**Kick-off: driverless outdoor tow tractor**

Plants with several halls still pay drivers to pull cart trains across open yards. They want a driverless electric tow tractor that couples and uncouples by itself. We plan 100 a year.

**Work**
- Train: up to six carts, 4 t in all.
- Pull at the coupling: 1000 N continuous, 4000 N peak.
- Speed on the level: 1.8 m/s with the train, 2.5 m/s alone.
- Ramps: up to 5%, 30 m long. It must stop and hold the train there on a wet road with its power off. Snow and ice are excluded.
- Shift: 6 h on one charge, moving about half the time.

**Fit**
- Carts have 1.2 m drawbars with DIN 74054 eyes: bore 40 mm, outside 100 mm, neck up to 60 mm wide, centre 275 mm above the road. The coupling carries up to 50 kg of drawbar weight.
- Gates and lifts allow 2100 mm length, 1200 mm width, 2250 mm height and 1250 kg.
- Alone, it turns with every point inside a 2.3 m radius.
- Ramp edges need 60 mm of clearance under the vehicle, with any suspension fully compressed.

**Surroundings**
- Rain, road spray, patched asphalt, and people on foot. Personnel protection to ISO 3691-4, performance level d.
- People will stand on any flat top (1000 N) and lean or kick anywhere else (300 N).

**Money and shop**
- Works cost: 45,000 euros each, bought parts included. No more than 10,000 euros in total for moulds and press tools.
- We are a steel fabrication and vehicle assembly shop. We have no deep-drawing press, and our deburring machine takes only small parts. Hand finishing is our scarcest labour.

# The design

**What a 4 t train asks for**

At 2% rolling resistance the train needs 4000 × 9.81 × 0.02 = 785 N on the level. On a 5% ramp, train and a 1000 kg tractor need 5000 × 9.81 × 0.07 = 3430 N at the tyres. Stopping is harder than pulling, because the carts have no brakes and the road may be wet.

**Design decisions**

1. **Drive and brake the rear axle.** A three-wheeler with one driven front wheel is simpler. But the front carries only about 4000 N, which gives 2000 N of wet grip at a coefficient of 0.5, and hitch pull unloads it further. At the rear, a 4000 N pull at 275 mm height adds 4000 × 275 / 980 = 1120 N to the driven axle. The battery sits between the axles. Eight ballast plates and seven tail weights bring the rear load to an estimated 6580 N.

2. **One bought transaxle.** Two hub motors would need two inverters and two brakes, which works against the cost aim. The transaxle has a 4 kW motor, a 20:1 reduction and a differential. On 380 mm tyres its 284 N m rated and 840 N m peak give 1490 N and 4420 N. A single 20:1 gear pair with the same 18 mm radius pinion would need a wheel of 360 mm radius, larger than the tyre. Stages of 4 and 5 keep the largest wheel at 90 mm radius and the drain plug 82 mm above the road.

3. **Set the brake by wet grip.** A spring-applied brake on the motor shaft is set to 27 N m: 27 × 20 / 0.19 = 2840 N at the tyres, which needs 5680 N on the axle. Its full 32 N m would give 3370 N, need 6740 N and slide the wheels. Speed therefore follows the slope: 2.5 m/s down to a 1% fall, 1.8 m/s to 3%, 0.6 m/s to 5%. At 27 N m the longest stop is about 7.4 m, inside a 9 m protective field.

4. **Keep four solid tyres on patched asphalt.** On a rigid frame one of the four would lift. The front axle rocks 4 degrees each way on a central 25 mm pin, which covers 840 × tan 4° = 59 mm between the wheels. The rear axle rides on two trailing links and coil springs, with 23 mm of travel. Each spring gives 54 N/mm × 27 mm = 1460 N, against about 1430 N of sprung load.

5. **Steer at two kingpins.** A turntable axle has fewer joints. At 49 degrees, the mean of our two wheels' full lock, it would swing a tyre more than 400 mm behind the axle line, and the battery bay starts at 240 mm. One servo gearmotor turns a crank with two crossed tie rods, so the inner wheel reaches 59 degrees and the outer 39. Turning both wheels at standstill takes about 2 × 0.7 × 2000 N × 0.087 m = 240 N m. The reducer gives 215 N m rated and 400 N m peak. A journal under the crank runs in the beam, so rod forces don't hang on the reducer alone.

6. **Couple with a lifted pin.** A plain hook is cheaper, but a pushing train can ride out of it, and a latch would need its own drive. A 25 mm pin drops through the eye between two jaws 60 mm apart. At 4000 N it bends at 4000 × 80 / 4 / 1523 = 53 MPa. Two round posts centre the eye. A sprung plunger stops it under the pin and covers a sensor when pushed home. The self-locking actuator lifts 80 mm and carries none of the pull.

7. **Make the body of folded steel.** Moulded plastic would be lighter, but we are adding ballast anyway, and moulds for 13 panels would break the tool budget. The panels are 2 mm sheet with straight bends, welded into one shell over a frame with 15 mm rails.

8. **Sense route and people at three levels.** A lidar on a mast maps the route. Two 3D safety scanners, front and rear, watch protective fields. A full-width contact bumper covers the first 0.15 m of each start, at 0.05 m/s.

9. **Size the battery for the shift.** Towing takes about 1200 N × 1.8 m/s / 0.75 = 2.9 kW. For half of 6 h, plus 0.3 kW for electronics, that is 10.5 kWh. The pack holds 51.2 V × 280 Ah = 14.3 kWh.

**Making 100 a year**

- Frame, brackets and panels: laser-cut plate and sheet, bent where needed, then welded and powder coated. Shapes stay flat or single-curved.
- Small brackets are tumbled. Large panels, rails and plates get a 0.2 mm edge break by hand, on open edges only. The shell's seams are ground flush.
- Pivot block and trailing links: sawn bar, bored and tapped.
- Front axle beam: welded, stress relieved, then bored in one clamping so the kingpin bores line up.
- Pins, hubs and knuckles: turned. Running surfaces of the pins are hardened and ground.
- Wheel covers and stop-button cups: printed PA12, so no mould.
- Bought: transaxle, brake, gearmotor, actuator, wheels, battery, bearings, sensors and control units.

**Cables**

- A tray on each rail carries leads from the tower toward the tail. There are no hoses.
- The cable ways to lidar, scanners and hitch pass an M12 plug and close with split grommets or glands, so a lead can be changed with its plugs on.

**Assembly and service**

1. Weld and coat the frame; bolt on the ballast.
2. Fit the rear axle with links and springs, then the front axle with its steering.
3. Add bumper, power electronics and the tower's inner posts.
4. Lower the shell and push its tail against the rear plate. Its other fixings float at least 3.5 mm.
5. Fit the wheels from outside and the battery through the deck.
6. Add hitch, console, mast and electronics plate; close lid and hatch.

The electronics plate comes out through a 720 × 600 mm hatch. The brake's screws are reached through holes in the left rail.

**Check against the brief**

- Continuous pull 1000 N: met, about 1280 N after the tractor's own rolling resistance.
- Peak pull 4000 N: met on a dry road, about 4200 N. Missed in the wet, where grip limits it to about 3600 N. Before release the tractor needs about 100 kg more ballast over the rear axle, and rear springs to suit: 0.5 × (6580 + 980 + 1120) − 230 = 4110 N. The model still lacks this added ballast and the springs to suit. Room for this ballast is still to be laid out, and the pull tested on a wet road, because the sum rests on an assumed grip.
- Speeds 1.8 and 2.5 m/s: met on the level, as the drive reaches 13.2 rad/s × 0.19 m = 2.5 m/s.
- 5% ramp: the climb takes 5090 × 9.81 × 0.07 = 3500 N of the 4420 N peak. The brake holds 2840 / (5090 × 9.81) = 5.7%. With the train pushing, the rear axle keeps an estimated 5730 N against the 5680 N that the brake needs, which is too close with people on foot nearby. The added ballast raises the 5730 N to about 6700 N, lowers the slope it holds to 5.6% and lengthens the longest stop to about 7.6 m, still inside the 9 m field. But the test at each switching on passes a brake of 24 N m. That holds 5.06%, or 4.96% with the added ballast, and can't stop the train on 5% inside the field. Setting and test torque must rise, within the added grip. Wet grip is to be tested, as is motor heating over 30 m, because the climb exceeds rated torque.
- 6 h shift: met by calculation, 10.5 of 14.3 kWh.
- Drawbar eye, 275 mm height and 50 kg: met. The weight bends the lower jaw at 490 × 128 / 10,400 = 6 MPa. Coupling without a driver is to be tested, with eyes up to 25 mm aside. The neck can swing an estimated 92 degrees each way.
- Length 1904 of 2100 mm, width 1080 of 1200 mm, height 2038 of 2250 mm: met.
- Mass: 1000 kg design figure, and the parts add up nearer 1090 kg, or 1190 kg with the added ballast. The heavier figure is only 60 kg under the limit, so this stays open until the tractor is weighed.
- Turning radius: about 2.0 of 2.3 m at the bumper's tip, met.
- Clearance: 74 mm at the tail corners when the axle reaches its rubber buffers, met there. How far a hard bump squeezes the buffers is to be tested; beyond about 10 mm the 60 mm is lost, and they must be stiffer.
- 1000 N on top: the lid sees about 70 MPa with a person in its middle. Its free ends, the ledge under it, the tower's roof and the mast's top are to be load tested.
- 300 N push: the mast posts see at most about 110 MPa, with the push on one corner of the mast; the side panels are to be tested.
- Rain and spray: to be tested.
- ISO 3691-4, level d: to be assessed.
- Works cost: not costed; the parts must be priced against the 45,000 euros. The single transaxle, folded panels and printed covers serve it. The tool limit is served by having no moulds or press tools.

Still open before release:
- Full drive force on one bumper tip bends the bar at 330 MPa, close to yield. It needs a deeper section.
- The bumper alone protects only at 0.05 m/s. The ISO 3691-4 assessment must settle whether that will do.
- The large panels, rails and plates still need hand edge work, and the shell needs ground seams. The hours are to be worked out with the shop.

design.py (build123d, millimetres) builds the pieces and their assembly, and ends with product, the parts list, where each made piece names the folder of its shop programs. Its other words: bodies: what moves as one, the first standing still; joins: how the copies of a body hold; joints: a tree, each at 0 in the pose drawn; stops: copies that meet at the end of a range; loops: pins that close a linkage; couples: gears, screws, belts and cables; rolls: how it runs on the floor; springs: their two ends; cables: drawn only; order: each copy with the way it comes from, and how far; show: about six seconds of the product at work; along: threaded on before the wire is fixed; yearly: how many are made in a year; spec: the ratings, loads, sizes and flows of such a product; drives: what moves each axis; tools: tool points with their payload; unit: two parts of one bought reducer or screw. Part 1 of 6:

FILE: design.py
"""Driverless electric tow tractor. x: to its left, y: rearward from the front axle, z: up from the road."""

import math

from build123d import *


# ---------------------------------------------------------------- axes
WHEELBASE = 980
FRONT_R, FRONT_W, FRONT_TRACK = 161, 100, 840  # 4.10/3.50-6 tyre
REAR_R, REAR_W, REAR_TRACK = 190, 114, 826  # 15 x 4.5-8 tyre
SIDES = (1, -1)  # left, right

# ---------------------------------------------------------------- body skin, (y, z) of its creases
SKIN, SKIN_R, FOLD_R, SLIT = 2, 35, 4, 0.5  # sheet, rounded edges, plain folds (both outside), half a welded slit
EDGE_BREAK = 0.2  # open edges of what is too large to tumble: brushed by hand before coating, unless the mill cuts them
HALF_WIDTH, HEM_Z, WAIST_Z = 478, 90, 448
NOSE_Y, TAIL_Y, DECK_Z, ROOF_Z = -340, 1305, 605, 1355
CHIN, KNEE, BROW_FOOT, BROW_TOP = (NOSE_Y, 455), (-185, 735), (-15, 1285), (100, ROOF_Z)
NAPE, TOWER_FOOT = (170, ROOF_Z), (202, DECK_Z)
DECK_HALF, TOWER_HALF = 460, 442  # half widths at the deck and at the roof
CREASE_REAR, CREASE_FRONT = (168, 573), (-153, 723)  # where the tower's wall leaves the shoulder
RAKE_SEAM, BACK_SEAM, ROOF_LAP, LINTEL_Z, TAIL_LAP = 334, 396, 45, 1225, 60  # seams, ground flush
FRONT_ARCH_Y, FRONT_ARCH_R, REAR_ARCH_R = -22, 194, 208
SILL_Y, SILL_RISE = (204, 744), 64
SILL_FLANGE, SILL_SWEEP = (30, 4), 52  # rolled bar inside the sill's edge, and its angle
FLANK_RIB_T, FLANK_RIB_PITCH, FLANK_RIB_FOOT = 5, 504, 66
STAY, STAY_T, STAY_R, STAY_Z, STAY_HOLES = (138, 64, 36), 5, 6, 142, (119, 44)  # from rail to rib: legs and height; the bolts from its corner
TAIL_HEM, TAIL_HEM_Z = (340, 410), 150  # cut up under the hitch: half widths at its top and foot
COWL_WINDOW = (720, 170)  # behind the console
BADGE_Z, BADGE_RECESS, BADGE, BADGE_FRAME_T, BADGE_RIM = 282, (276, 78), (210, 54), 5, 10
BUMPER_X, BUMPER_Z, BUMPER_NOTCH = 316, 118, 50
CHARGE_AT, CHARGE, CHARGE_BODY, CHARGE_STUDS = (486, 232), (212, 112), (170, 84), (192, 92)
SONAR_AT = {1: (598, 287), -1: (535, 354)}
PANEL_HOLE, GLAND = 22.3, 16  # IEC 60947-5-1 mounting hole; holes for cables
PLUG_WAY, GROMMET_ROOM, LEAD_PITCH = 25, 34, 8  # passes an M12 plug (16) beside a lead, and takes a split grommet
STOP_AT, STOP_CUP, STOP_CUP_DEPTH, STOP_FLOOR = (1063, 518), 72, 27, 5
PULL_Y, PULL_Z, PULL = (635, 932), 554, (80, 18)
LID_Y, LID, LID_T, LID_GAP = 734, (690, 1014), 5, 2
LID_SEAL, LID_SEAL_INSIDE, BEARER = (8, 4.5), (625, 980), (18, 960, 3)  # the bearers leave the foam two thirds of its height
DRAIN_D, DRAIN_X, DRAIN_Y = 8, 344, (300, 780, 1190)  # from the gutter round the seal, outside the rails
HANDLE, HANDLE_DISH, HANDLE_STUDS, HANDLE_BAR, HANDLE_PITCH = (140, 100), (110, 72, 34), (126, 86), 10, 500
HATCH_Z, HATCH, HATCH_LAP, HATCH_RIM, HATCH_SEAL = 945, (720, 600), 26, 15, (8, 3)
HATCH_PULL = (-255, 235)
TAIL_LAMP_AT, TAIL_LAMP = (410, 318), (40, 184)
LAMP_SCREWS = 140
SOUNDER_AT, CAMERA_AT = (215, 490), (215, 555)
ISOLATOR_AT, ISOLATOR, ISOLATOR_BODY, ISOLATOR_STUDS = (-385, 520), (80, 80), (52, 52), (66, 66)
ISOLATOR_T, ISOLATOR_SPINDLE = 5, (12, 20)

# ---------------------------------------------------------------- console and arch
CONSOLE_HALF, CONSOLE_FLANGE, CREST_R = 402, 68, 45
CORD, CORD_SQUEEZED = 12, 8  # seals the console's top edge on the tower
CONSOLE_FOOT, CREST, CONSOLE_TOP = (-315, 500), (-292, 1002), (-23, 1259)
CONSOLE_SCREW_X, CONSOLE_SCREW_Z = 348, (790, 970, 1150)  # in line with the hatch, beside the electronics plate
LAMP_AT, LAMP = (315, 635), (75, 194)
SIGN_Z, SIGN, SIGN_T = 785, (266, 184), 1
DISPLAY_Z, DISPLAY, DISPLAY_BODY, DISPLAY_STUDS, DISPLAY_WELL = 1170, (260, 168), (226, 138), (244, 152), 34
WELL_DRAIN, WELL_DRAIN_PITCH = (20, 6, 5), 190  # slots through the well's lower wall, level with its floor
BUTTON_Z, BUTTON_PITCH = 1067, 70
CHEEK_STOP, CHEEK_SOCKETS = (-226, 964), ((-230, 879), (-202, 825), (-241, 746))
ARCH_HALF, ARCH_INNER, ARCH_TOP, SOFFIT_Z, ARCH_R = 363, 297, 1920, 1845, 90
ARCH_FRONT, ARCH_REAR = ((-114, 1173), (-25, ARCH_TOP)), ((130, ROOF_Z), (114, ARCH_TOP))
ARCH_GAP, ARCH_FOOT, ARCH_BOLTS, ARCH_WAY = 1, (120, 10), (32, 84), (34, 56)
HAND_HOLE, HAND_HOLE_X, ARCH_COVER, ARCH_COVER_SCREWS = (180, 90), 180, (216, 126), (196, 106)  # under the top bar
BEACON_AT, BEACON = (20, 1555), (12, 284)
LIDAR_Y, LIDAR_D, LIDAR_H, LIDAR_BASE, LIDAR_POST, LIDAR_POSTS, LIDAR_SCREWS = 42, 88, 82, (124, 8), 28, 92, 56
VISOR_W, VISOR_T, VISOR_R, VISOR_TILT, VISOR_FOLD_Y, VISOR_REAR_Y, VISOR_REACH = 104, 5, 6, 27, -42, 90, 118
VISOR_PAD, VISOR_PAD_T = (110, 132), 8  # inside the arch
VISOR_SCREWS, VISOR_SCREW_Y, SCANNER_D, SCANNER_H = (70, 60), 40, 100, 52
LIDAR_FOOT, LIDAR_EDGE, SCANNER_EDGE = 18, 3, 12
SCANNER_SOCKET, SCANNER_PLUG_ROOM = (12, 10), 75  # M12 sockets in its foot; from its side to the way through the tail
REAR_SCANNER_AT, SCANNER_FLANGE, SCANNER_BOLTS, SCANNER_BOLT_RISE = (-240, 1385, 500), 60, 70, 43
AERIAL_X, AERIAL = -190, (80, 10)

# ---------------------------------------------------------------- frame
RAIL_X, RAIL_T, RAIL_LOW, RAIL_TOP, RAIL_TOE = 290, 15, 95, 440, 150
RAIL_ARCH = ((220, 310), (165, 372))  # room for the steered wheels
FRONT_PLATE_Y, FRONT_PLATE_T, FRONT_PLATE_HALF = -305, 20, 350
REAR_PLATE_T, REAR_PLATE_HALF, REAR_PLATE_TOP = 40, 330, 570
REAR_NOTCH, RAIL_HEEL = (60, 455), 110  # width and foot of the gap behind sounder and camera; length of the rails' rise to the tail
LEAD_NOTCH = (-95, 100)  # middle and width of the gap for the leads of rear scanner and eye sensor
PIVOT_WAY, BRAKE_WAY = 70, 20  # for the puller on the front pivot pin, and for the brake's screws
PLATE_T, BAY_Y, FLOOR_Z, TOWER_FLOOR_Y = 12, (240, 745), 100, -60  # battery bay
SHELF_Y, SHELF_Z = 1085, 290
HORN_Y, HORN_W = (830, 1180), 50  # the deck rests on them
DECK_POST, DECK_POST_AT = 20, (275, 220)  # and in front on these
LEDGE, LEDGE_T, LEDGE_WINDOWS = (740, 1058), 6, ((498, 624, 506), (1005, 550, 410))
LEDGE_PAD, LEDGE_WELL = (42, 50), 30  # under each ledge screw, whose head and washer lie in the well
LID_SCREWS = (660, 290)
NOSE_SHELF, NOSE_SHELF_T, NOSE_SCREW_Y, NOSE_SLOT = (880, 123), 5, -245, 22
FENDER, FENDER_T, FENDER_R, FENDER_W, FENDER_AT = ((228, -63), 170), 5, 6, 165, ((-30, 390), (WHEELBASE, 425))
BALLAST, BALLAST_T, BALLAST_AT, BALLAST_BOLTS, BALLAST_STACK = (300, 220), 25, (585, 275), 200, 4
TAIL_WEIGHT, TAIL_WEIGHT_Y, TAIL_WEIGHT_STACK = (436, 570), (1093, 1193, 1255), 7  # widths between and behind the trailing links; front, step and rear
TAIL_WEIGHT_BOLTS, DRAIN_PITCH = ((0, 1140), (250, 1224), (-250, 1224)), (480, 220)
TRAY, TRAY_T, TRAY_Y, TRAY_SCREWS, TRAY_DROP = (70, 44, 560), 1.5, 460, 480, 16
BATTERY, BATTERY_Z, BATTERY_EAR, BATTERY_SCREWS = (560, 484, 385), 115, (180, 6), 120  # hangs by its ears, clear of the floor
TUBE, TUBE_WALL, POST_X, POST_Y, TIE_Z = 40, 3, 240, 45, (600, 1235)
POST_FOOT, POST_FOOT_T, POST_BOLTS, SEAT, SEAT_T = 114, 8, 78, (728, 112), 8
WAY_X, WAY_Y, WAY_Z, WAY_D = 130, 165, 395, 40  # cable ways in the tower floor and the hangers

# ---------------------------------------------------------------- front axle
KINGPIN_X, KINGPIN_D, KINGPIN_BUSH, PIN_PLAY = 340, 25, 28, 0.03
BUSH_GRIP = 0.06  # bushes come this much over their H7 bores
CHROME = 0.02  # on kingpins and crank journal, which are ground this much under
BEAM_T, BEAM_END_R, BEAM_WING, BEAM_NOSE, WEB = 20, 28, (180, 55), 70, (500, 12)
BEAM_FOOT_T, BORE_CAP, CAP_GRIP = 25, 4, 0.2  # the bottom plate is deeper than its bushes, for the caps that close them
BEAM_CLAMPS, SERVO_SEAT = (240, 72), (124, 1)  # holes that hold the beam for boring; the reducer's faced seat
KNUCKLE_D, KNUCKLE_L, KNUCKLE_H, THRUST, SHIM = 90, 50, 76, (42, 11), (35, 5)
FELT, V_RING = (34, 47, 5.6), (50, 7)  # seal the upper ends of the lower bushes
ROCK_Z, ROCK, ROCK_STOP_X, HANGER_TIP = 260, 4, 170, (30, 232)
BLOCK, GREASE_WAY = (120, 60, 60), 5
BUSH_D, BUSH_L, BUSH_FLANGE, FORK_GAP = 32, 25, (39, 3.5), 68
PIVOT_HEAD, PIVOT_END, CLIP_GROOVE, CLIP_PLAY = (34, 6), 7, (23.9, 1.3), 1  # groove for DIN 471 25 x 1.2
PULLER = (10, 16)  # thread in the pivot pins' heads
INNER_BEARING, OUTER_BEARING = (25, 52, 16.25, 15, 13), (20, 47, 15.25, 14, 12)  # 30205 and 30204: bore, outside, widths
SEAL, INNER_AT, OUTER_AT, STUB_THREAD, STUB_END = (35, 52, 7), 52, 84, (16, 1.5), 119  # from the kingpin
HUB_D, HUB_Z, HUB_FLANGE, HUB_SPIGOT, HUB_BORE, HUB_PCD = 68, (43, 108), (120, 75, 87), 60, 42, 96
CAP_D, CAP_Z, CAP_BORE, CAP_TOP, SPACER_D = 54, (102, 126), 38, 5, 29
STUB_ROOT_R = 0.8  # inside the corner of the 30205's bore
CONE_PLAY, CUP_FIT, COVER_PCD = 0.01, 0.04, 26  # h6 for the rings that stand, P7 for those that turn
COVER_D, COVER_T, COVER_OPENING = 204, 4, ((30, -14), (84, -22), (66, 34))
FRONT_RIM, REAR_RIM, REAR_PCD, REAR_HUB, REAR_DISC = (152, 176, 5), (203, 236, 6), 115, 76, 425  # seat, flange, disc
FRONT_BOLTS, REAR_STUDS = 5, 6  # the front ones lie behind the cover
WHEEL_PITCH, WHEEL_BOLT_L, WHEEL_NUT, WHEEL_SEAT = 1.5, 20, (19, 12), (14, 4)  # M12 x 1.5; flats and height; hole and depth of the 60 degree seat
ARM, ARM_EYE, ARM_SCREWS, ARM_ENDS = (20, 35), 145, 58, 16
CRANK_Y, CRANK_PIN, CRANK_T, CRANK_R, STEER = -160, (26, 130), 20, (40, 16, 28), 61  # crossed rods give Ackermann angles
CRANK_HUB, CRANK_SPIGOT, CRANK_SPACER, FIT_UP, HUB_LEAD_IN = 55, 48, 10, 0.2, 0.8
JOURNAL_D, JOURNAL_BUSH, JOURNAL_SPIGOT, JOURNAL_SINK, JOURNAL_PLAY = 40, 44, 7, (20, 16), 0.06  # the crank's lower bearing
BEAM_TONGUE, TONGUE_HOLES = (30, 42), 50  # carries it: half width and end radius; the holes that hold it for boring
STOP_D, STOP_R, STOP_PAST = 25, 90, 2  # the crank's hard stop lies 2 degrees past the controller's limit
KINGPIN_FLAT, THRUST_SHIELD = (4, 14, 1), (47, 0.3)  # depth, width and corner; outside and play
SERVO_SHAFT, SERVO_KEY, SERVO_SPIGOT, SERVO_PCD, SERVO_NECK, SERVO_END = 32, (10, 3.3, 50), 90, 108, 12, 70  # size 120 reducer, DIN 6885 key 10 x 8
ROD_END_H, ROD_END_W, ROD_END_IN, TIE_D, TIE_THREAD = 50, 16, 18, 16, 32  # M12 rod ends
ROD_WASHER = (12.1, 25, 2.5)
FIT_BOLT, FIT_PITCH, FIT_RELIEF = (11.98, 34.5, 51), 1.25, (10.2, 3)  # rod end bolt: shank, where it ends, whole length; thread; undercut
FIT_HEAD, FIT_SINK, FIT_SOCKET = 20, 21, (6, 6.2, 6, 9)  # its countersunk head and seat; key, pilot hole and their depths
CASTLE, CASTLE_CROWN, SPLIT_PIN = (6, 10, 3.5), 16, (3.2, 25)  # DIN 979 M12: body, height, slots; ISO 1234
THRUST_BALL, ROLLER_D = 6.35, 6.3  # of the 51105 and the taper bearings
ROLLERS = {INNER_BEARING: (16, 13.856, 11.921, -82.886, 93.196), OUTER_BEARING: (14, 13.134, 11.067, -77.809, 87.262)}  # count, raceway, lean, apex, reach
SENSOR_SCREWS, MAGNET, CARRIER, GLUE_GAP = (36, 30), (6, 3), (12, 8), 0.1  # kingpin angle sensor

# ---------------------------------------------------------------- rear axle
LINK_X, LINK_PIVOT, LINK, LINK_ENDS, SWING = 256, (795, 125), (60, 50), (30, 380), 3.6
AXLE_D, AXLE_SLOT, PAD, PAD_SCREWS = 64, 84, (140, 16), (32, 104)
LINK_BUSH, LINK_BUSH_FLANGE, DOWEL = (38, 30), (46, 3.5), (8, 24)
DOWEL_PLAY, DOWEL_SLOT = 0.02, 10  # each axle pad has a hole for the front dowel, and a slot along the link for the rear one
SPRING_Y, SPRING_D, SPRING_WIRE, SPRING_COILS, SPRING_FREE = 1135, 62, 9, 8, 155
SPRING_SEAT, SPRING_SPIGOT, SEAT_SINK = (64, 6), (42, 20), (18, 12)
KEEPER, KEEPER_T, KEEPER_SCREWS, BUFFER = (170, 46), 10, 130, (30, 30)
CASE_X, COUNTER_AT, MOTOR_AT = (-90, 20), (-65, 86), (-11, 158)
PINION_R, FIRST_RATIO, FINAL_RATIO = 18, 4, 5
MOTOR_D, MOTOR_END, ROTOR_D, MOTOR_SHAFT = 184, 190, 100, 30
BRAKE, BRAKE_PCD, BRAKE_FLANGE, BRAKE_DISC, BRAKE_HUB, BRAKE_SHAFT = (148, 64), 132, 9, (115, 10), (42, 25), (25, 32)
YOKE, YOKE_Z, RELEASE_L, RELEASE = (78, 84, 12), 44, 200, 10  # hand release: radii and width, pivot, lever, swing
BRAKE_SWITCH, BRAKE_SWITCH_AT = (16, 24, 14), (105, 22)  # reads the armature: size; angle from the lever, and height
SPEED_SENSOR, SPEED_SENSOR_LEAN, SPEED_SENSOR_GAP = (14, 24, 20), 40, 1  # over the countershaft's wheel: probe, head and its height

# ---------------------------------------------------------------- hitch and bumper
HITCH_Y, HITCH_Z, JAW_GAP, JAW_T, JAW_W, JAW_MOUTH, JAW_END = 1403, 275, 60, 25, 100, 176, 1448
HITCH_PLATE, HITCH_FOOT, HITCH_PLATE_T, HITCH_BOLT_X, HITCH_BOLT_Z = (180, 180, 625), (260, 370), 15, 108, (215, 340)
LIP, LIP_T, LIP_FLARE, RIB, LUG_R, LUG_T = (56, 180), 10, 35, 36, 13, 6
LUG_PLATE, LUG_PLATE_T, LUG_SCREWS, PIN_GUIDE, HITCH_BUSH_L = (80, 36), 8, 60, 68, 20
EYE_D, THROAT_Y, CHEEK_D, CHEEK_ANGLE = 100, 1358, 25, 45  # DIN 74054 drawbar eye, 40 x 100; the cheeks stand this far round it from the throat
PLUNGER_HEAD, PLUNGER_TRAVEL, PLUNGER_SPIGOT, PLUNGER_WELL, PLUNGER_WAY = (58, 8), 10, 20, 15, 22
PLUNGER_SPRING, PLUNGER_WIRE, PLUNGER_COILS, PLUNGER_FREE = 16, 1.2, 4, 33
HITCH_PIN_Z, HITCH_PIN_L, HITCH_LIFT, HITCH_EYE_Z, HITCH_SOCKET, HITCH_TIP = 226, 132, 80, 342, (16.5, 28), (15, 10)
ACTUATOR_L, ACTUATOR_EYE, LUG_SHIM = 185, 20, 0.5
EYE_SENSOR_Y, EYE_SENSOR_SINK = 1352, 0.5  # under the plunger's head when that is pushed home
HITCH_WAY, HITCH_GLAND, CROSS_PIN = (68, 530), 20, (6, 24)
BUMPER, BUMPER_Y, BUMPER_EDGE, BUMPER_TRAVEL = (1080, 30, 20), -362, 12, 20
BUMPER_LUG, BUMPER_LUG_R = (30, 14), 5  # takes the socket, so that the bar keeps its whole section
BUMPER_WAY_X, BUMPER_WAY_D = 150, 7  # for the safety edge's lead and its M5 plug
GUIDE_D, GUIDE_HEAD, GUIDE_L, GUIDE_WELL, GUIDE_ROD = 25, 36, 67, (18.5, 35), 12
BUMPER_SOCKET, BUMPER_PIN, BUMPER_PIN_Y = (13, 13), (4, 20), 7  # the bar swivels on its rods, so one end can give alone
BUMPER_SPRING, BUMPER_WIRE, BUMPER_COILS, BUMPER_FREE = 17, 2, 11, 73  # 80 N each when fitted, 165 N at the end
BUMPER_STOP, BUMPER_SENSOR, BUMPER_SENSOR_GAP = (30, 8), 50, 1  # the rod's stop washer, and the sensor that looks at its rim
SENSOR_LUG, SENSOR_LUG_T, SENSOR_LUG_X = (64, 36), 10, 296

# ---------------------------------------------------------------- electrics: centre on the plate; width, height, depth; plugs
RACK, RACK_T, RACK_Z, RACK_MOUNTS, MOUNT_H = (580, 560), 6, 940, 420, 20
RACK_UNITS = {
    "Computer": ((-85, 195), (230, 160, 66), 11), "Ethernet switch": ((142, 150), (160, 70, 36), 8),
    "Safety controller": ((40, -15), (170, 90, 72), 20), "Radio router": ((215, -20), (90, 80, 30), 4),
    "Steering drive": ((-156, -210), (124, 80, 44), 6), "Converter 12 V": ((-15, -222), (90, 56, 36), 4), "Converter 24 V": ((139, -202), (150, 96, 50), 4)}
POWER_PLATE, POWER_T, POWER_Y, POWER_SCREWS = (440, 170), 8, 1174, (416, 140)
POWER_UNITS = {
    "Traction inverter": ((90, 0), (170, 140, 70), 11), "Main contactor": ((-110, 52), (80, 56, 84), 3),
    "Main fuse": ((-110, 0), (100, 36, 42), 3), "Fuse block": ((-110, -50), (120, 46, 40), 6)}
FLOOR_UNITS = {"Inertial unit": ((0, 170), (50, 46, 24), 2), "Lamp junction box": ((0, 108), (160, 36, 24), 8)}
EAR, EAR_T = 14, 2  # the units' mounting lugs
BOARD, BOARD_T, BOARD_AT, BOARD_HOLES, BOARD_POST = (160, 100), 2, (-180, -15), (150, 90), 10
BOARD_PLUGS = {name: 21 * (k - 3) for k, name in enumerate(("supply", "CAN", "lamps", "safety", "actuator", "eye", "console"))}  # along its lower edge
BOARD_CASE, CASE_T, CASE_BOSS, CASE_SCREWS = (190, 140, 56), 4, (10, 8), (176, 126)
CASE_SOCKET, CASE_SOCKET_Z, CASE_SOCKET_PITCH = (12, 10), 44, 24  # M12 x 1 (IEC 61076-2, L-coded for the supply, Y-coded with 4 x 6 A and 4 signal contacts for the actuator): how far it stands out and in
CASE_NUT, BOARD_PLUG_Y = (15, 2.5), -41
PLUG_Z, PLUG_L, PLUG_PITCH = 11, 10, 20
BATTERY_PLUG, CHARGE_PLUG = ((-150, 180), (110, 70, 34)), ((-150, 105), (70, 60, 34))
LAMP_T, STOP_COLLAR, DISPLAY_T, CHARGE_T = 14, 10, 6, 5
DISPLAY_DEPTH, CHARGE_DEPTH, STOP_DEPTH, ISOLATOR_DEPTH = 60, 50, 45, 45
PENDANT_AT, PENDANT = (-405, 246), (150, 62, 30)
PENDANT_MAGNET, PENDANT_FEET = (30, 5), (0, 44)

# ---------------------------------------------------------------- fasteners
PITCH = {3: 0.5, 4: 0.7, 5: 0.8, 6: 1, 8: 1.25, 10: 1.5, 12: 1.75, 16: 2}
CLEAR = {3: 3.4, 4: 4.5, 5: 5.5, 6: 6.6, 8: 9, 10: 11, 12: 13.5, 16: 17.5}
FLOAT = {6: 13, 8: 16, 12: 19, 16: 24}  # holes between weldments: 3.5 to 4 of float each way
WIDE_WASHER = {6: (6.6, 22, 2), 8: (9, 28, 3), 12: (13, 30, 6)}  # ISO 7094 and DIN 7349, to cover them
CONE = math.tan(math.radians(30))  # slope of a 60 degree cone
CAP_HEAD = {3: (5.5, 2.5), 4: (7, 3), 5: (8.5, 4), 6: (10, 5), 8: (13, 6), 10: (16, 8), 12: (18, 10)}  # diameter, key
HEXAGON = {4: 7, 5: 8, 6: 10, 8: 13, 10: 16, 12: 18, 16: 24}
LOCK_NUT = {6: (5.2, 7, 9.4, 8), 8: (6.8, 9.2, 12.2, 10.4)}  # heights of hexagon and nut; the collar's diameters
CENTRE_HOLE = 3  # depth, 60 degrees
RIVET_HOLE, RIVET_HEAD = 9, 1.5  # M6 rivet nut
CLINCH = {5: (6.4, 8.7, 2), 6: (8.7, 11, 4)}  # shank, body, height

# ---------------------------------------------------------------- sizes that follow
RAIL_MID, RAIL_OUT = RAIL_X + RAIL_T / 2, RAIL_X + RAIL_T
REAR_PLATE_Y = TAIL_Y - SKIN - REAR_PLATE_T
LEDGE_TOP = DECK_Z - LID_T - BEARER[2]
LEDGE_Z = LEDGE_TOP - LEDGE_T
TOWER_FLOOR_Z = RAIL_TOP + PLATE_T
BAY_MID = sum(BAY_Y) / 2
BEAM_LOW, BEAM_HIGH = FRONT_R - KNUCKLE_H / 2 - SHIM[1], FRONT_R + KNUCKLE_H / 2 + THRUST[1]  # inner faces of its plates
BEAM_TOP, BEAM_UNDER = BEAM_HIGH + BEAM_T, BEAM_LOW - BEAM_FOOT_T
SERVO_Z, KINGPIN_GROUND = BEAM_TOP - SERVO_SEAT[1], KINGPIN_D - PIN_PLAY - 2 * CHROME
KINGPIN_L = BEAM_TOP - BEAM_LOW + BEAM_T
KINGPIN_MID, FLAT_X = FRONT_R - BEAM_LOW + BEAM_T, (KINGPIN_D - PIN_PLAY) / 2 - KINGPIN_FLAT[0]
CRANK_TOP = SERVO_Z - SERVO_NECK - CRANK_SPACER - FRONT_R  # of its hub
PIVOT_GRIP = FORK_GAP + 2 * RAIL_T
ARM_X = KNUCKLE_L / 2 + ARM[1] / 2
ROD_RISE = CRANK_T / 2 + ROD_WASHER[2] + ROD_END_W / 2
ROD_GRIP = CRANK_T + ROD_WASHER[2] + ROD_END_W
TIE_SPAN = math.hypot(KINGPIN_X - ARM_X + CRANK_PIN[0], ARM_EYE + CRANK_Y + CRANK_PIN[1])
TIE_L = round(TIE_SPAN - 2 * (ROD_END_H - ROD_END_IN))
LINK_TOP = LINK_PIVOT[1] + LINK[1] / 2
SPRING_L = SHELF_Z - LINK_TOP - 2 * SPRING_SEAT[1]
JAW_Y, LUG_GAP = TAIL_Y + HITCH_PLATE_T, ACTUATOR_EYE + 2 * LUG_SHIM
JAW_TOP = HITCH_Z + JAW_GAP / 2 + JAW_T
ACTUATOR_Z = HITCH_EYE_Z + ACTUATOR_L + HITCH_LIFT
PLUNGER_SEAT_Y, PLUNGER_SPRING_L = THROAT_Y - PLUNGER_HEAD[1], PLUNGER_TRAVEL + PLUNGER_WELL
GUIDE_Y = BUMPER_Y + BUMPER_LUG[1] + BUMPER_TRAVEL
BOARD_Z = CASE_BOSS[1] + BOARD_POST
BUMPER_SPRING_L = BUMPER_TRAVEL + GUIDE_WELL[1]
LEG_X = (ARCH_HALF + ARCH_INNER) / 2
SILL_MID, SILL_R = sum(SILL_Y) / 2, ((SILL_Y[1] - SILL_Y[0]) ** 2 / 4 + SILL_RISE**2) / (2 * SILL_RISE)
SILL_CENTRE_Z, SKIN_INSIDE = HEM_Z + SILL_RISE - SILL_R, HALF_WIDTH - SKIN


def axle_z(swing):
    """Height of the rear axle with the trailing links swung up by so many degrees."""
    return LINK_PIVOT[1] + Vector(WHEELBASE - LINK_PIVOT[0], REAR_R - LINK_PIVOT[1]).rotate(Axis.Z, swing).Y


BUMP_Z, REBOUND_Z = axle_z(SWING) + AXLE_D / 2, axle_z(-SWING) - AXLE_D / 2


# ================================================================ planes of the skin (normals point outward)
UP, DOWN, LEFT, RIGHT, FORE, AFT = (0, 0, 1), (0, 0, -1), (1, 0, 0), (-1, 0, 0), (0, -1, 0), (0, 1, 0)
ON_BASE = (Align.CENTER, Align.CENTER, Align.MIN)
UNDER = (Align.CENTER, Align.CENTER, Align.MAX)


def across(a, b):
    """The plane through two (y, z) points of the side view, taken clockwise from the nose."""
    return Plane((0, *a), x_dir=LEFT, z_dir=(0, a[1] - b[1], b[0] - a[0]))


def through(a, b, c):
    return Plane(a, z_dir=(Vector(b) - Vector(a)).cross(Vector(c) - Vector(a)))


def at_x(x):
    return Plane((x, 0, 0), z_dir=LEFT)


def at_y(y):
    return Plane((0, y, 0), z_dir=AFT)


def at_z(z):
    return Plane((0, 0, z), z_dir=UP)


def meet(*planes):
    """The point that three planes share."""
    a, b, c = (p.z_dir for p in planes)
    u, v, w = (p.z_dir.dot(p.origin) for p in planes)
    return (b.cross(c) * u + c.cross(a) * v + a.cross(b) * w) / a.dot(b.cross(c))


def mitre(a, b, gap=0):
    """The plane that halves the crease between two faces, drawn back into the first by gap."""
    way = (b.z_dir - a.z_dir).normalized()
    return Plane(meet(a, b, Plane(a.origin, z_dir=a.z_dir.cross(b.z_dir))) - way * gap, z_dir=way)


def valley(a, b):
    """The plane, square to face a, through its hollow crease with b."""
    edge = a.z_dir.cross(b.z_dir)
    return Plane(meet(a, b, Plane(a.origin, z_dir=edge)), z_dir=edge.cross(a.z_dir))


def run_out(a, b, radius):
    """The plane, square to face a, where its rounded edge toward b begins."""
    return valley(a.offset(-radius), b.offset(-radius))


def spot(face, *planes):
    """A workplane on a face, where two other planes cross it; its x is level."""
    return Plane(meet(face, *planes), x_dir=LEFT if abs(face.z_dir.X) < 0.5 else Vector(UP).cross(face.z_dir), z_dir=face.z_dir)


def shoulder_x(z):
    return HALF_WIDTH + (DECK_HALF - HALF_WIDTH) * (z - WAIST_Z) / (DECK_Z - WAIST_Z)


NOSE, BEVEL, RAKE, BROW = across((NOSE_Y, HEM_Z), CHIN), across(CHIN, KNEE), across(KNEE, BROW_FOOT), across(BROW_FOOT, BROW_TOP)
ROOF, BACK, DECK, TAIL = at_z(ROOF_Z), across(NAPE, TOWER_FOOT), at_z(DECK_Z), at_y(TAIL_Y)
FLANK = {s: Plane((s * HALF_WIDTH, 0, 0), z_dir=(s, 0, 0)) for s in SIDES}
SHOULDER = {s: Plane((s * HALF_WIDTH, 0, WAIST_Z), z_dir=(s * (DECK_Z - WAIST_Z), 0, HALF_WIDTH - DECK_HALF)) for s in SIDES}
WALL = {s: through(*[(s * shoulder_x(z), y, z) for y, z in (CREASE_FRONT, CREASE_REAR)][::s], (s * TOWER_HALF, *NAPE)) for s in SIDES}
FASCIA, DESK = across(CONSOLE_FOOT, CREST), across(CREST, CONSOLE_TOP)
CHEEK = {s: Plane((s * CONSOLE_HALF, 0, 0), z_dir=(s, 0, 0)) for s in SIDES}
ARCH_FACE, ARCH_BACK = across(*ARCH_FRONT), across(*ARCH_REAR[::-1])


# ================================================================ sheet-metal features
def corners(face, rims):
    """The outline of a face's inner side, between planes that go round it."""
    return [meet(face.offset(-SKIN), a, b) for a, b in zip(rims[-1:] + rims, rims)]


def flange(face, to, radius, root, ends, rims):
    """A rounded edge from the line `root` on one face, and the flat beyond it."""
    land = corners(to, [run_out(to, face, radius), *rims])
    along = (root[1] - root[0]).normalized()
    axis = root[0] - face.z_dir * (radius - SKIN) - along * WHEELBASE
    arc = Edge.make_three_point_arc(*(axis + n.normalized() * (radius - SKIN) for n in (face.z_dir, face.z_dir + to.z_dir, to.z_dir)))
    curve = Face.extrude(arc, along * 3 * WHEELBASE)
    for near, far, centre, way in zip(root, (land[1], land[0]), ends, (along, -along)):
        cut = through(centre, near, far)
        curve = curve.split(cut, Keep.TOP if cut.z_dir.dot(way) > 0 else Keep.BOTTOM)
    flat = Face(Wire.make_polygon(land))
    sheet = Shell([curve, flat])
    outward = next(f for f in sheet.faces() if f.geom_type == GeomType.PLANE).normal_at().dot(to.z_dir)
    return Solid.thicken(sheet, math.copysign(SKIN, outward))


def panel(face, *rims):
    """A sheet under a face. Each rim, in order round it, is a cut edge (a plane) or a flange: (face, radius, planes round the flange)."""
    bent = [isinstance(rim, tuple) for rim in rims]
    lines = [run_out(face, *rim[:2]) if b else rim for rim, b in zip(rims, bent)]
    points, count = corners(face, lines), len(rims)
    sheet = Solid.extrude(Face(Wire.make_polygon(points)), face.z_dir * SKIN)
    for k in (k for k in range(count) if bent[k]):
        to, radius, *round_it = rims[k]
        a, b = points[k], points[(k + 1) % count]
        slits = [(b - a).normalized() * SLIT * way * bent[(k - way) % count] for way in (1, -1)]
        ends = [meet(face.offset(-radius), to.offset(-radius), lines[(k - way) % count]) + slit for way, slit in zip((1, -1), slits)]
        sheet = sheet.fuse(flange(face, to, radius, [a + slits[0], b + slits[1]], ends, round_it))
    return sheet.clean()


# ================================================================ places (z points out of the work, toward the head of what is fitted there)
def at(point, way):
    return Plane(point, z_dir=way).location


def on(face, *planes):
    return spot(face, *planes).location


def grid(place, wide, high=0):
    """Two places `wide` apart, or four on a rectangle."""
    return [place * Pos(u * wide / 2, v * high / 2) for v in ((1, -1) if high else (0,)) for u in (1, -1)]


def circle(place, diameter, count, start=0):
    return [place * Rot(0, 0, start + 360 * k / count) * Pos(diameter / 2, 0) for k in range(count)]


def lift(places, by):
    return [place * Pos(0, 0, by) for place in places]


def behind(places, by=SKIN):
    """The same places on the work's other side."""
    return [place * Pos(0, 0, -by) * Rot(180, 0, 0) for place in places]


def sideways(s, x, y, z):
    return on(Plane((s * x, 0, 0), z_dir=(s, 0, 0)), at_y(y), at_z(z))


BADGE_ON = on(NOSE, at_x(0), at_z(BADGE_Z))
CHARGE_ON = sideways(-1, HALF_WIDTH, *CHARGE_AT)
SONARS = [sideways(s, HALF_WIDTH, *SONAR_AT[s]) for s in SIDES]
CUPS = [on(SHOULDER[s], at_y(STOP_AT[0]), at_z(STOP_AT[1])) for s in SIDES]
DECK_PULLS = [on(SHOULDER[s], at_y(y), at_z(PULL_Z)) for s in SIDES for y in PULL_Y]
LID_ON, LID_OPENING = Pos(0, LID_Y, DECK_Z), [v + 2 * LID_GAP for v in LID]
LID_SCREW_AT = [LID_ON * Pos(s * LID_SCREWS[0] / 2, k * LID_SCREWS[1]) for s in SIDES for k in (-1.5, -0.5, 0.5, 1.5)]
LEDGE_SCREW_AT = [Pos(s * RAIL_MID, y, LEDGE_Z) for s in SIDES for y in HORN_Y]
DRAINS = [Pos(s * DRAIN_X, y, LEDGE_TOP) for s in SIDES for y in DRAIN_Y]
HANDLE_AT = [Pos(0, s * HANDLE_PITCH / 2) for s in SIDES]
HANDLE_STUD_AT = [p for handle in HANDLE_AT for p in grid(handle, *HANDLE_STUDS)]
NOSE_SCREW_AT = grid(Pos(0, NOSE_SCREW_Y, RAIL_TOP + NOSE_SHELF_T), 2 * RAIL_MID)
HATCH_ON = on(BACK, at_x(0), at_z(HATCH_Z))
HATCH_REACH = [v / 2 + HATCH_LAP - HATCH_RIM / 2 for v in HATCH]
HATCH_SCREW_AT = [HATCH_ON * p for s in SIDES for k in (-0.9, 0, 0.9) for p in (Pos(s * HATCH_REACH[0], k * HATCH[1] / 2), Pos(k * HATCH[0] / 2, s * HATCH_REACH[1]))]
HATCH_PULL_ON = Pos(HATCH_PULL[0], -HATCH_PULL[1], 2 * SKIN) * Rot(0, 0, 90)
TAIL_LAMPS = [on(TAIL, at_x(s * TAIL_LAMP_AT[0]), at_z(TAIL_LAMP_AT[1])) for s in SIDES]
SOUNDER_ON, CAMERA_ON, ISOLATOR_ON = (on(TAIL, at_x(x), at_z(z)) for x, z in (SOUNDER_AT, CAMERA_AT, ISOLATOR_AT))
LAMPS = [on(FASCIA, at_x(s * LAMP_AT[0]), at_z(LAMP_AT[1])) for s in SIDES]
SIGN_ON, DISPLAY_ON = on(FASCIA, at_x(0), at_z(SIGN_Z)), on(DESK, at_x(0), at_z(DISPLAY_Z))
BUTTONS = [on(DESK, at_x(k * BUTTON_PITCH), at_z(BUTTON_Z)) for k in (-1.5, -0.5, 0.5, 1.5)]
CHEEK_STOPS = [sideways(s, CONSOLE_HALF, *CHEEK_STOP) for s in SIDES]
SOCKETS = [sideways(-1, CONSOLE_HALF, *p) for p in CHEEK_SOCKETS]
CONSOLE_SCREW_AT = [on(RAKE, at_x(s * CONSOLE_SCREW_X), at_z(z)) for s in SIDES for z in CONSOLE_SCREW_Z]
CORD_ON = Pos(meet(at_x(0), RAKE.offset(CORD_SQUEEZED / 2), DESK.offset(-SKIN - CORD_SQUEEZED / 2)))
BROW_ON = on(BROW, at_x(0), at_z((BROW_FOOT[1] + ROOF_Z) / 2))
ARCH_FEET = grid(BROW_ON, 2 * LEG_X)
ARCH_BOLT_AT = [p for foot in ARCH_FEET for p in grid(foot, *ARCH_BOLTS)]
BEACONS = [sideways(s, ARCH_HALF, *BEACON_AT) for s in SIDES]
LIDAR_ON = Pos(0, LIDAR_Y, ARCH_TOP)
LIDAR_POST_AT = grid(LIDAR_ON, LIDAR_POSTS, LIDAR_POSTS)
SCANNER_WAY = Pos(0, VISOR_SCREW_Y, SOFFIT_Z) * Rot(180, 0, 0)
VISOR_SCREW_AT = grid(SCANNER_WAY, *VISOR_SCREWS)
SCANNER_ON = Pos(0, VISOR_FOLD_Y, SOFFIT_Z) * Rot(VISOR_TILT, 0, 0) * Pos(0, -VISOR_REACH, -VISOR_T) * Rot(180, 0, 0)
REAR_SCANNER_ON = Pos(REAR_SCANNER_AT) * Rot(0, 180, 0)
SCANNERS = [SCANNER_ON, REAR_SCANNER_ON * Rot(0, 0, -90)]  # the rear one's sockets face the hitch
SCANNER_SOCKET_AT = grid(Pos(0, -SCANNER_D / 2, LIDAR_FOOT / 2) * Rot(90, 0, 0), PLUG_PITCH)
ARCH_COVERS = grid(SCANNER_WAY, 2 * HAND_HOLE_X)
ARCH_COVER_SCREW_AT = [p for cover in ARCH_COVERS for p in grid(cover, *ARCH_COVER_SCREWS)]
SCANNER_BOLT_AT = grid(on(TAIL, at_x(REAR_SCANNER_AT[0]), at_z(REAR_SCANNER_AT[2] + SCANNER_BOLT_RISE)), SCANNER_BOLTS)
REAR_SCANNER_WAY = on(TAIL, at_x(REAR_SCANNER_AT[0] + SCANNER_D / 2 + SCANNER_PLUG_ROOM), at_z(REAR_SCANNER_AT[2] - LIDAR_FOOT / 2))
AERIAL_ON = Pos(AERIAL_X, LIDAR_Y, ARCH_TOP)

BALLAST_ON = [sideways(s, RAIL_OUT, *BALLAST_AT) for s in SIDES]
TAIL_WEIGHT_BOLT_AT = [at((x, y, SHELF_Z), DOWN) for x, y in TAIL_WEIGHT_BOLTS]
STAYS = [Plane((s * RAIL_OUT, SILL_MID - e * (FLANK_RIB_PITCH - FLANK_RIB_T) / 2, STAY_Z), x_dir=(s, 0, 0), z_dir=(0, 0, s * e)).location for s in SIDES for e in SIDES]
STAY_RIB_HOLE, STAY_RAIL_HOLE = at((STAY_HOLES[0], STAY_T, 0), AFT), at((STAY_T, STAY_HOLES[1], 0), LEFT)
STAY_RIB_AT, STAY_RAIL_AT = ([stay * hole for stay in STAYS] for hole in (STAY_RIB_HOLE, STAY_RAIL_HOLE))
KEEPER_ON = [sideways(s, RAIL_OUT, WHEELBASE, REBOUND_Z - KEEPER[1] / 2) for s in SIDES]
TRAY_ON = [sideways(s, RAIL_OUT, TRAY_Y, RAIL_TOP - TRAY_DROP - 2) for s in SIDES]
BATTERY_SCREW_AT = grid(Pos(0, BAY_MID, RAIL_TOP + BATTERY_EAR[1]), 2 * RAIL_MID, BATTERY_SCREWS)
POST_FEET = grid(Pos(0, POST_Y, TOWER_FLOOR_Z), 2 * POST_X)
POST_BOLT_AT = [p for foot in POST_FEET for p in grid(foot, POST_BOLTS, POST_BOLTS)]
RACK_ON = Plane((0, POST_Y + TUBE / 2 + RIVET_HEAD + MOUNT_H + RACK_T, RACK_Z), x_dir=RIGHT, z_dir=AFT).location
RACK_MOUNT_AT = grid(Location(), 2 * POST_X, RACK_MOUNTS)
POWER_ON = Pos(0, POWER_Y, SHELF_Z + PLATE_T + POWER_T)
FLOOR_ON = Pos(0, 0, TOWER_FLOOR_Z)

STUB = {s: Pos(s * KINGPIN_X, 0, FRONT_R) * Rot(0, s * 90, 0) for s in SIDES}  # z along the stub axle
HALF_AXLE = {s: Pos(0, WHEELBASE, REAR_R) * Rot(0, s * 90, 0) for s in SIDES}
AXLE_ON, CRANK_ON = Pos(0, WHEELBASE, REAR_R), Pos(0, CRANK_Y, FRONT_R)
MOTOR_ON, COUNTER_ON = (AXLE_ON * Pos(0, *p) * Rot(0, 90, 0) for p in (MOTOR_AT, COUNTER_AT))
LINKS = {s: Pos(s * LINK_X, *LINK_PIVOT) for s in SIDES}
BRAKE_SCREW_AT = circle(Pos(0, 0, MOTOR_END), BRAKE_PCD, 3, 90)
BRAKE_SWITCH_ON = Rot(0, 0, BRAKE_SWITCH_AT[0]) * Pos(-BRAKE[0] / 2, 0, BRAKE_SWITCH_AT[1]) * Rot(0, -90, 0)
DOWEL_AT = grid(Pos(0, WHEELBASE - LINK_PIVOT[0], LINK[1] / 2) * Rot(0, 0, 90), PAD_SCREWS[1])
PAD_SCREW_AT = grid(Pos(0, WHEELBASE - LINK_PIVOT[0], LINK[1] / 2), *PAD_SCREWS)
LINK_SEAT_AT = Pos(0, SPRING_Y - LINK_PIVOT[0], LINK[1] / 2)
SPRING_SEATS = [LINKS[s] * LINK_SEAT_AT for s in SIDES] + [at((s * LINK_X, SPRING_Y, SHELF_Z), DOWN) for s in SIDES]
PIVOTS = [at((0, 0, ROCK_Z), AFT)] + [at((s * LINK_X, *LINK_PIVOT), (s, 0, 0)) for s in SIDES]
CRANK_EYE = {s: Vector(-s * CRANK_PIN[0], CRANK_Y + CRANK_PIN[1], FRONT_R + s * ROD_RISE) for s in SIDES}  # the left rod runs above the right
ARM_EYE_AT = {s: Vector(s * (KINGPIN_X - ARM_X), -ARM_EYE, FRONT_R + s * ROD_RISE) for s in SIDES}
ROD_ENDS = [Plane(a, x_dir=Vector(UP).cross(a - b), z_dir=a - b).location for s in SIDES for a, b in ((CRANK_EYE[s], ARM_EYE_AT[s]), (ARM_EYE_AT[s], CRANK_EYE[s]))]
ROD_BOLT_AT = [Plane(eye[s], x_dir=LEFT, z_dir=(0, 0, s)).location for s in SIDES for eye in (CRANK_EYE, ARM_EYE_AT)]
ANGLE_SENSORS = [Pos(s * KINGPIN_X, 0) * Rot(0, 0, 90 - 90 * s) for s in SIDES]
SENSOR_HOLES = [Pos(-SENSOR_SCREWS[0], s * SENSOR_SCREWS[1] / 2) for s in SIDES]
SENSOR_SCREW_AT = [sensor * hole for sensor in ANGLE_SENSORS for hole in SENSOR_HOLES]

HITCH_BOLT_AT = [at((s * HITCH_BOLT_X, TAIL_Y, z), AFT) for s in SIDES for z in HITCH_BOLT_Z]
HITCH_WAY_AT = [at((s * HITCH_WAY[0], TAIL_Y, HITCH_WAY[1]), AFT) for s in SIDES]
PLUNGER_WAY_AT, PLUNGER_ON = at((0, TAIL_Y, HITCH_Z), AFT), at((0, PLUNGER_SEAT_Y, HITCH_Z), AFT)
LUG_SCREW_AT = [at((s * LUG_SCREWS / 2, JAW_Y, ACTUATOR_Z), AFT) for s in SIDES]
BUMPER_WAY = at((BUMPER_WAY_X, NOSE_Y, BUMPER_Z), FORE)
GUIDES = [at((s * BUMPER_X, GUIDE_Y, BUMPER_Z), FORE) for s in SIDES]
BUMPER_SENSOR_Y = GUIDE_Y + GUIDE_L + BUMPER_STOP[1] / 4
BUMPER_SENSORS = [at((s * (BUMPER_X - BUMPER_STOP[0] / 2 - BUMPER_SENSOR_GAP), BUMPER_SENSOR_Y, BUMPER_Z), (-s, 0, 0)) for s in SIDES]  # z from the face to the plug


def lamp_screws(lamps):
    return [p for lamp in lamps for p in grid(lamp * Rot(0, 0, 90), LAMP_SCREWS)]


def lugs(place, size):
    """Where an electrical unit is screwed down: two lugs on a small one, four on a large one."""
    return grid(place, size[0] + EAR, size[1] - 2 * EAR if size[1] > 120 else 0)

def unit_lugs(place, units):
    return [p for centre, size, _ in units.values() for p in lugs(place * Pos(*centre), size)]


RACK_LUG_AT = unit_lugs(Location(), RACK_UNITS) + lugs(Pos(*BOARD_AT), BOARD_CASE)


# ================================================================ features (used inside BuildPart)
def drill(places, d, reach=2 * SKIN):
    """Plain holes that run `reach` to both sides of each place."""
    with Locations(*places):
        Cylinder(d / 2, 2 * reach, mode=Mode.SUBTRACT)


def tap(places, d, depth):
    """Blind threads, with three pitches of core hole and the drill's point below."""
    core, run_on = (d - PITCH[d]) / 2, depth + 3 * PITCH[d]
    with Locations(*places):
        Cylinder(d / 2, depth, align=UNDER, mode=Mode.SUBTRACT)
        Cylinder(core, run_on, align=UNDER, mode=Mode.SUBTRACT)
    with Locations(*lift(places, -run_on)):
        Cone(0, core, 0.6 * core, align=UNDER, mode=Mode.SUBTRACT)


def window(places, size, radius, reach=2 * SKIN):
    with BuildSketch(*places) as outline:
        RectangleRounded(*size, radius)
    extrude(outline.sketch, amount=reach, both=True, mode=Mode.SUBTRACT)


def break_edges(edges, size):
    """Takes the sharp corner off cut edges. With a size of 0 the piece stays as it leaves the laser."""
    if size:
        chamfer(edges, size)


def outer_edges(faces):
    return [edge for face in faces for edge in face.outer_wire().edges()]


def inner_edges(faces):
    return [edge for face in faces for wire in face.inner_wires() for edge in wire.edges()]


def centre_hole(place):
    with Locations(place):
        Cone(0, CENTRE_HOLE * CONE, CENTRE_HOLE, align=UNDER, mode=Mode.SUBTRACT)


def turned(*profile):
    """Revolves a closed run of (diameter, z) points about z."""
    with BuildSketch(Plane.XZ) as section:
        Polygon(*[(d / 2, z) for d, z in profile], align=None)
    revolve(section.sketch, axis=Axis.Z)


def disc(d, low, high, mode=Mode.ADD):
    with Locations((0, 0, (low + high) / 2)):
        Cylinder(d / 2, abs(high - low), mode=mode)


def pad(size, low, high, radius, centre=(0, 0), mode=Mode.ADD):
    with BuildSketch(Plane.XY.offset(low)) as outline:
        with Locations(centre):
            RectangleRounded(*size, radius)
    extrude(outline.sketch, amount=high - low, mode=mode)


def hexagon(flats, low, high, mode=Mode.ADD):
    with BuildSketch(Plane.XY.offset(low)) as outline:
        RegularPolygon(flats / 2, 6, major_radius=False)
    extrude(outline.sketch, amount=high - low, mode=mode)


def outline(*points):
    """A face through the corners, counter-clockwise whichever way they are listed."""
    area = sum(a[0] * b[1] - a[1] * b[0] for a, b in zip(points, points[1:] + points[:1]))
    return Polygon(*points[::1 if area > 0 else -1], align=None)


def both_sides(*half):
    """An outline that is symmetric about its first axis's zero."""
    return outline(*half, *[(-u, v) for u, v in half[::-1]])


def side_view(*planes):
    """(y, z) of the corners between planes that go round a shape."""
    return [tuple(meet(at_x(0), a, b))[1:] for a, b in zip(planes[-1:] + planes, planes)]


# ================================================================ body shell, drawn on the vehicle's datum
def wheel_openings():
    with BuildSketch(Plane.YZ) as openings:
        for y, z, r in ((FRONT_ARCH_Y, FRONT_R, FRONT_ARCH_R), (WHEELBASE, REAR_R, REAR_ARCH_R)):
            with Locations((y, z)):
                Circle(r)
            with Locations((y, 0)):
                both_sides((r + 60, HEM_Z - 45), (r, HEM_Z + 45), (r, z))
    extrude(openings.sketch, amount=HALF_WIDTH + SKIN, both=True, mode=Mode.SUBTRACT)


def hem(skirt):
    """Both edges of a lower panel's hem, wheel arches and windows. Its seams, which all reach the waist, stay square for welding."""
    return skirt.edges().filter_by(lambda e: e.length > 1.5 * SKIN and not e.is_closed and e.bounding_box().max.Z < WAIST_Z - SKIN_R)


def make_nose(edge=EDGE_BREAK):
    wing = {s: (FLANK[s], SKIN_R, *[at_z(HEM_Z), at_y(FRONT_ARCH_Y), mitre(FLANK[s], SHOULDER[s])][::s]) for s in SIDES}
    with BuildPart() as nose:
        add(panel(NOSE, at_z(HEM_Z), wing[1], mitre(NOSE, BEVEL), wing[-1]))
        wheel_openings()
        window([BADGE_ON], BADGE_RECESS, 6)
        drill([BUMPER_WAY], GLAND, 3 * SKIN)
        window([on(NOSE, at_x(s * BUMPER_X), at_z(HEM_Z)) for s in SIDES], (BUMPER_NOTCH, 2 * BUMPER_NOTCH), 12)
        break_edges(hem(nose), edge)
    return nose.part


def make_flank(s, edge):
    with BuildPart() as flank:
        add(panel(FLANK[s], at_z(HEM_Z), at_y(WHEELBASE), mitre(FLANK[s], SHOULDER[s]), at_y(FRONT_ARCH_Y)))
        wheel_openings()
        with BuildSketch(Plane.YZ):
            with BuildLine():
                ThreePointArc((SILL_Y[0], HEM_Z), (sum(SILL_Y) / 2, HEM_Z + SILL_RISE), (SILL_Y[1], HEM_Z))
                Polyline((SILL_Y[1], HEM_Z), (SILL_Y[1], 0), (SILL_Y[0], 0), (SILL_Y[0], HEM_Z))
            make_face()
        extrude(amount=HALF_WIDTH + SKIN, both=True, mode=Mode.SUBTRACT)
        drill(SONARS, PANEL_HOLE)
        if s < 0:
            window([CHARGE_ON], [v + 2 for v in CHARGE_BODY], 6)
            drill(grid(CHARGE_ON, *CHARGE_STUDS), CLEAR[4])
        break_edges(hem(flank), edge)
    return flank.part


def make_left_flank(edge=EDGE_BREAK):
    return make_flank(1, edge)


def make_right_flank(edge=EDGE_BREAK):
    return make_flank(-1, edge)


def make_sill_flange():
    """Stiffens the flank's edge from corner to corner: with the ribs and stays, a foot's 300 N moves it 1.2."""
    wide, thick = SILL_FLANGE
    with BuildPart() as bar:
        with BuildSketch(Plane.XZ.rotated((SILL_SWEEP / 2, 0, 0))):
            with Locations((0, SILL_R + thick / 2)):
                Rectangle(wide, thick)
        revolve(axis=Axis((0, 0, 0), RIGHT), revolution_arc=SILL_SWEEP)
    return bar.part


def make_flank_rib():
    """Stands on the sill flange beside a wheel arch, and takes a foot's push on the flank to the stay. x runs in from the skin."""
    wide, thick = SILL_FLANGE
    low = SILL_CENTRE_Z + math.sqrt((SILL_R + thick) ** 2 - (FLANK_RIB_PITCH - FLANK_RIB_T) ** 2 / 4)
    with BuildPart() as rib:
        with BuildSketch(Plane.XZ):
            outline((0, low), (wide, low), (FLANK_RIB_FOOT, STAY_Z - STAY[2] / 2), (FLANK_RIB_FOOT, STAY_Z + STAY[2] / 2), (wide, STAY_Z + 2 * STAY[2]),
                    (wide, RAIL_TOP - 2 * wide), (wide / 3, RAIL_TOP), (0, RAIL_TOP))
            with Locations((SKIN_INSIDE - RAIL_OUT - STAY_HOLES[0], STAY_Z)):
                Circle(CLEAR[8] / 2, mode=Mode.SUBTRACT)
        extrude(amount=FLANK_RIB_T / 2, both=True)
    return rib.part


def make_flank_stay():
    long, short, high = STAY
    with BuildPart() as stay:
        with BuildSketch() as section:
            outline((0, 0), (long, 0), (long, STAY_T), (STAY_T, STAY_T), (STAY_T, short), (0, short))
            fillet(section.vertices().sort_by_distance((0, 0, 0))[0], STAY_R + STAY_T)
            fillet(section.vertices().sort_by_distance((STAY_T, STAY_T, 0))[0], STAY_R)
        extrude(amount=high / 2, both=True)
        drill([STAY_RIB_HOLE, STAY_RAIL_HOLE], FLOAT[8], 2 * STAY_T)
    return stay.part


def make_tail(edge=EDGE_BREAK):
    wing = {s: (FLANK[s], SKIN_R, *[at_z(HEM_Z), at_y(WHEELBASE), mitre(FLANK[s], SHOULDER[s])][::s]) for s in SIDES}
    with BuildPart() as tail:
        add(panel(TAIL, at_z(HEM_Z), wing[1], at_z(WAIST_Z), wing[-1]))
        wheel_openings()
        with BuildSketch(Plane.XZ.offset(-TAIL_Y)):
            both_sides((TAIL_HEM[1], 0), (TAIL_HEM[1], HEM_Z), (TAIL_HEM[0], TAIL_HEM_Z))
        extrude(amount=2 * SKIN, both=True, mode=Mode.SUBTRACT)
        drill(HITCH_BOLT_AT, FLOAT[16])
        drill([PLUNGER_WAY_AT], PLUNGER_WAY + FLOAT[8] - 8)
        drill(TAIL_LAMPS, GLAND)
        drill(lamp_screws(TAIL_LAMPS), CLEAR[5])
        break_edges(hem(tail), edge)
    return tail.part


def make_tail_top():
    wing = {s: (SHOULDER[s], SKIN_R, *[mitre(SHOULDER[s], FLANK[s]), at_y(TAIL_Y - TAIL_LAP), mitre(TAIL, DECK, SLIT / 2)][::s]) for s in SIDES}
    with BuildPart() as top:
        add(panel(TAIL, at_z(WAIST_Z), wing[1], mitre(TAIL, DECK, SLIT / 2), wing[-1]))
        drill(HITCH_WAY_AT, GROMMET_ROOM)
        drill([SOUNDER_ON, CAMERA_ON], PANEL_HOLE)
        drill([REAR_SCANNER_WAY], PLUG_WAY)
        drill(SCANNER_BOLT_AT, FLOAT[8])
        window([ISOLATOR_ON], [v + 2 for v in ISOLATOR_BODY], 4)
        drill(grid(ISOLATOR_ON, *ISOLATOR_STUDS), CLEAR[4])
    return top.part
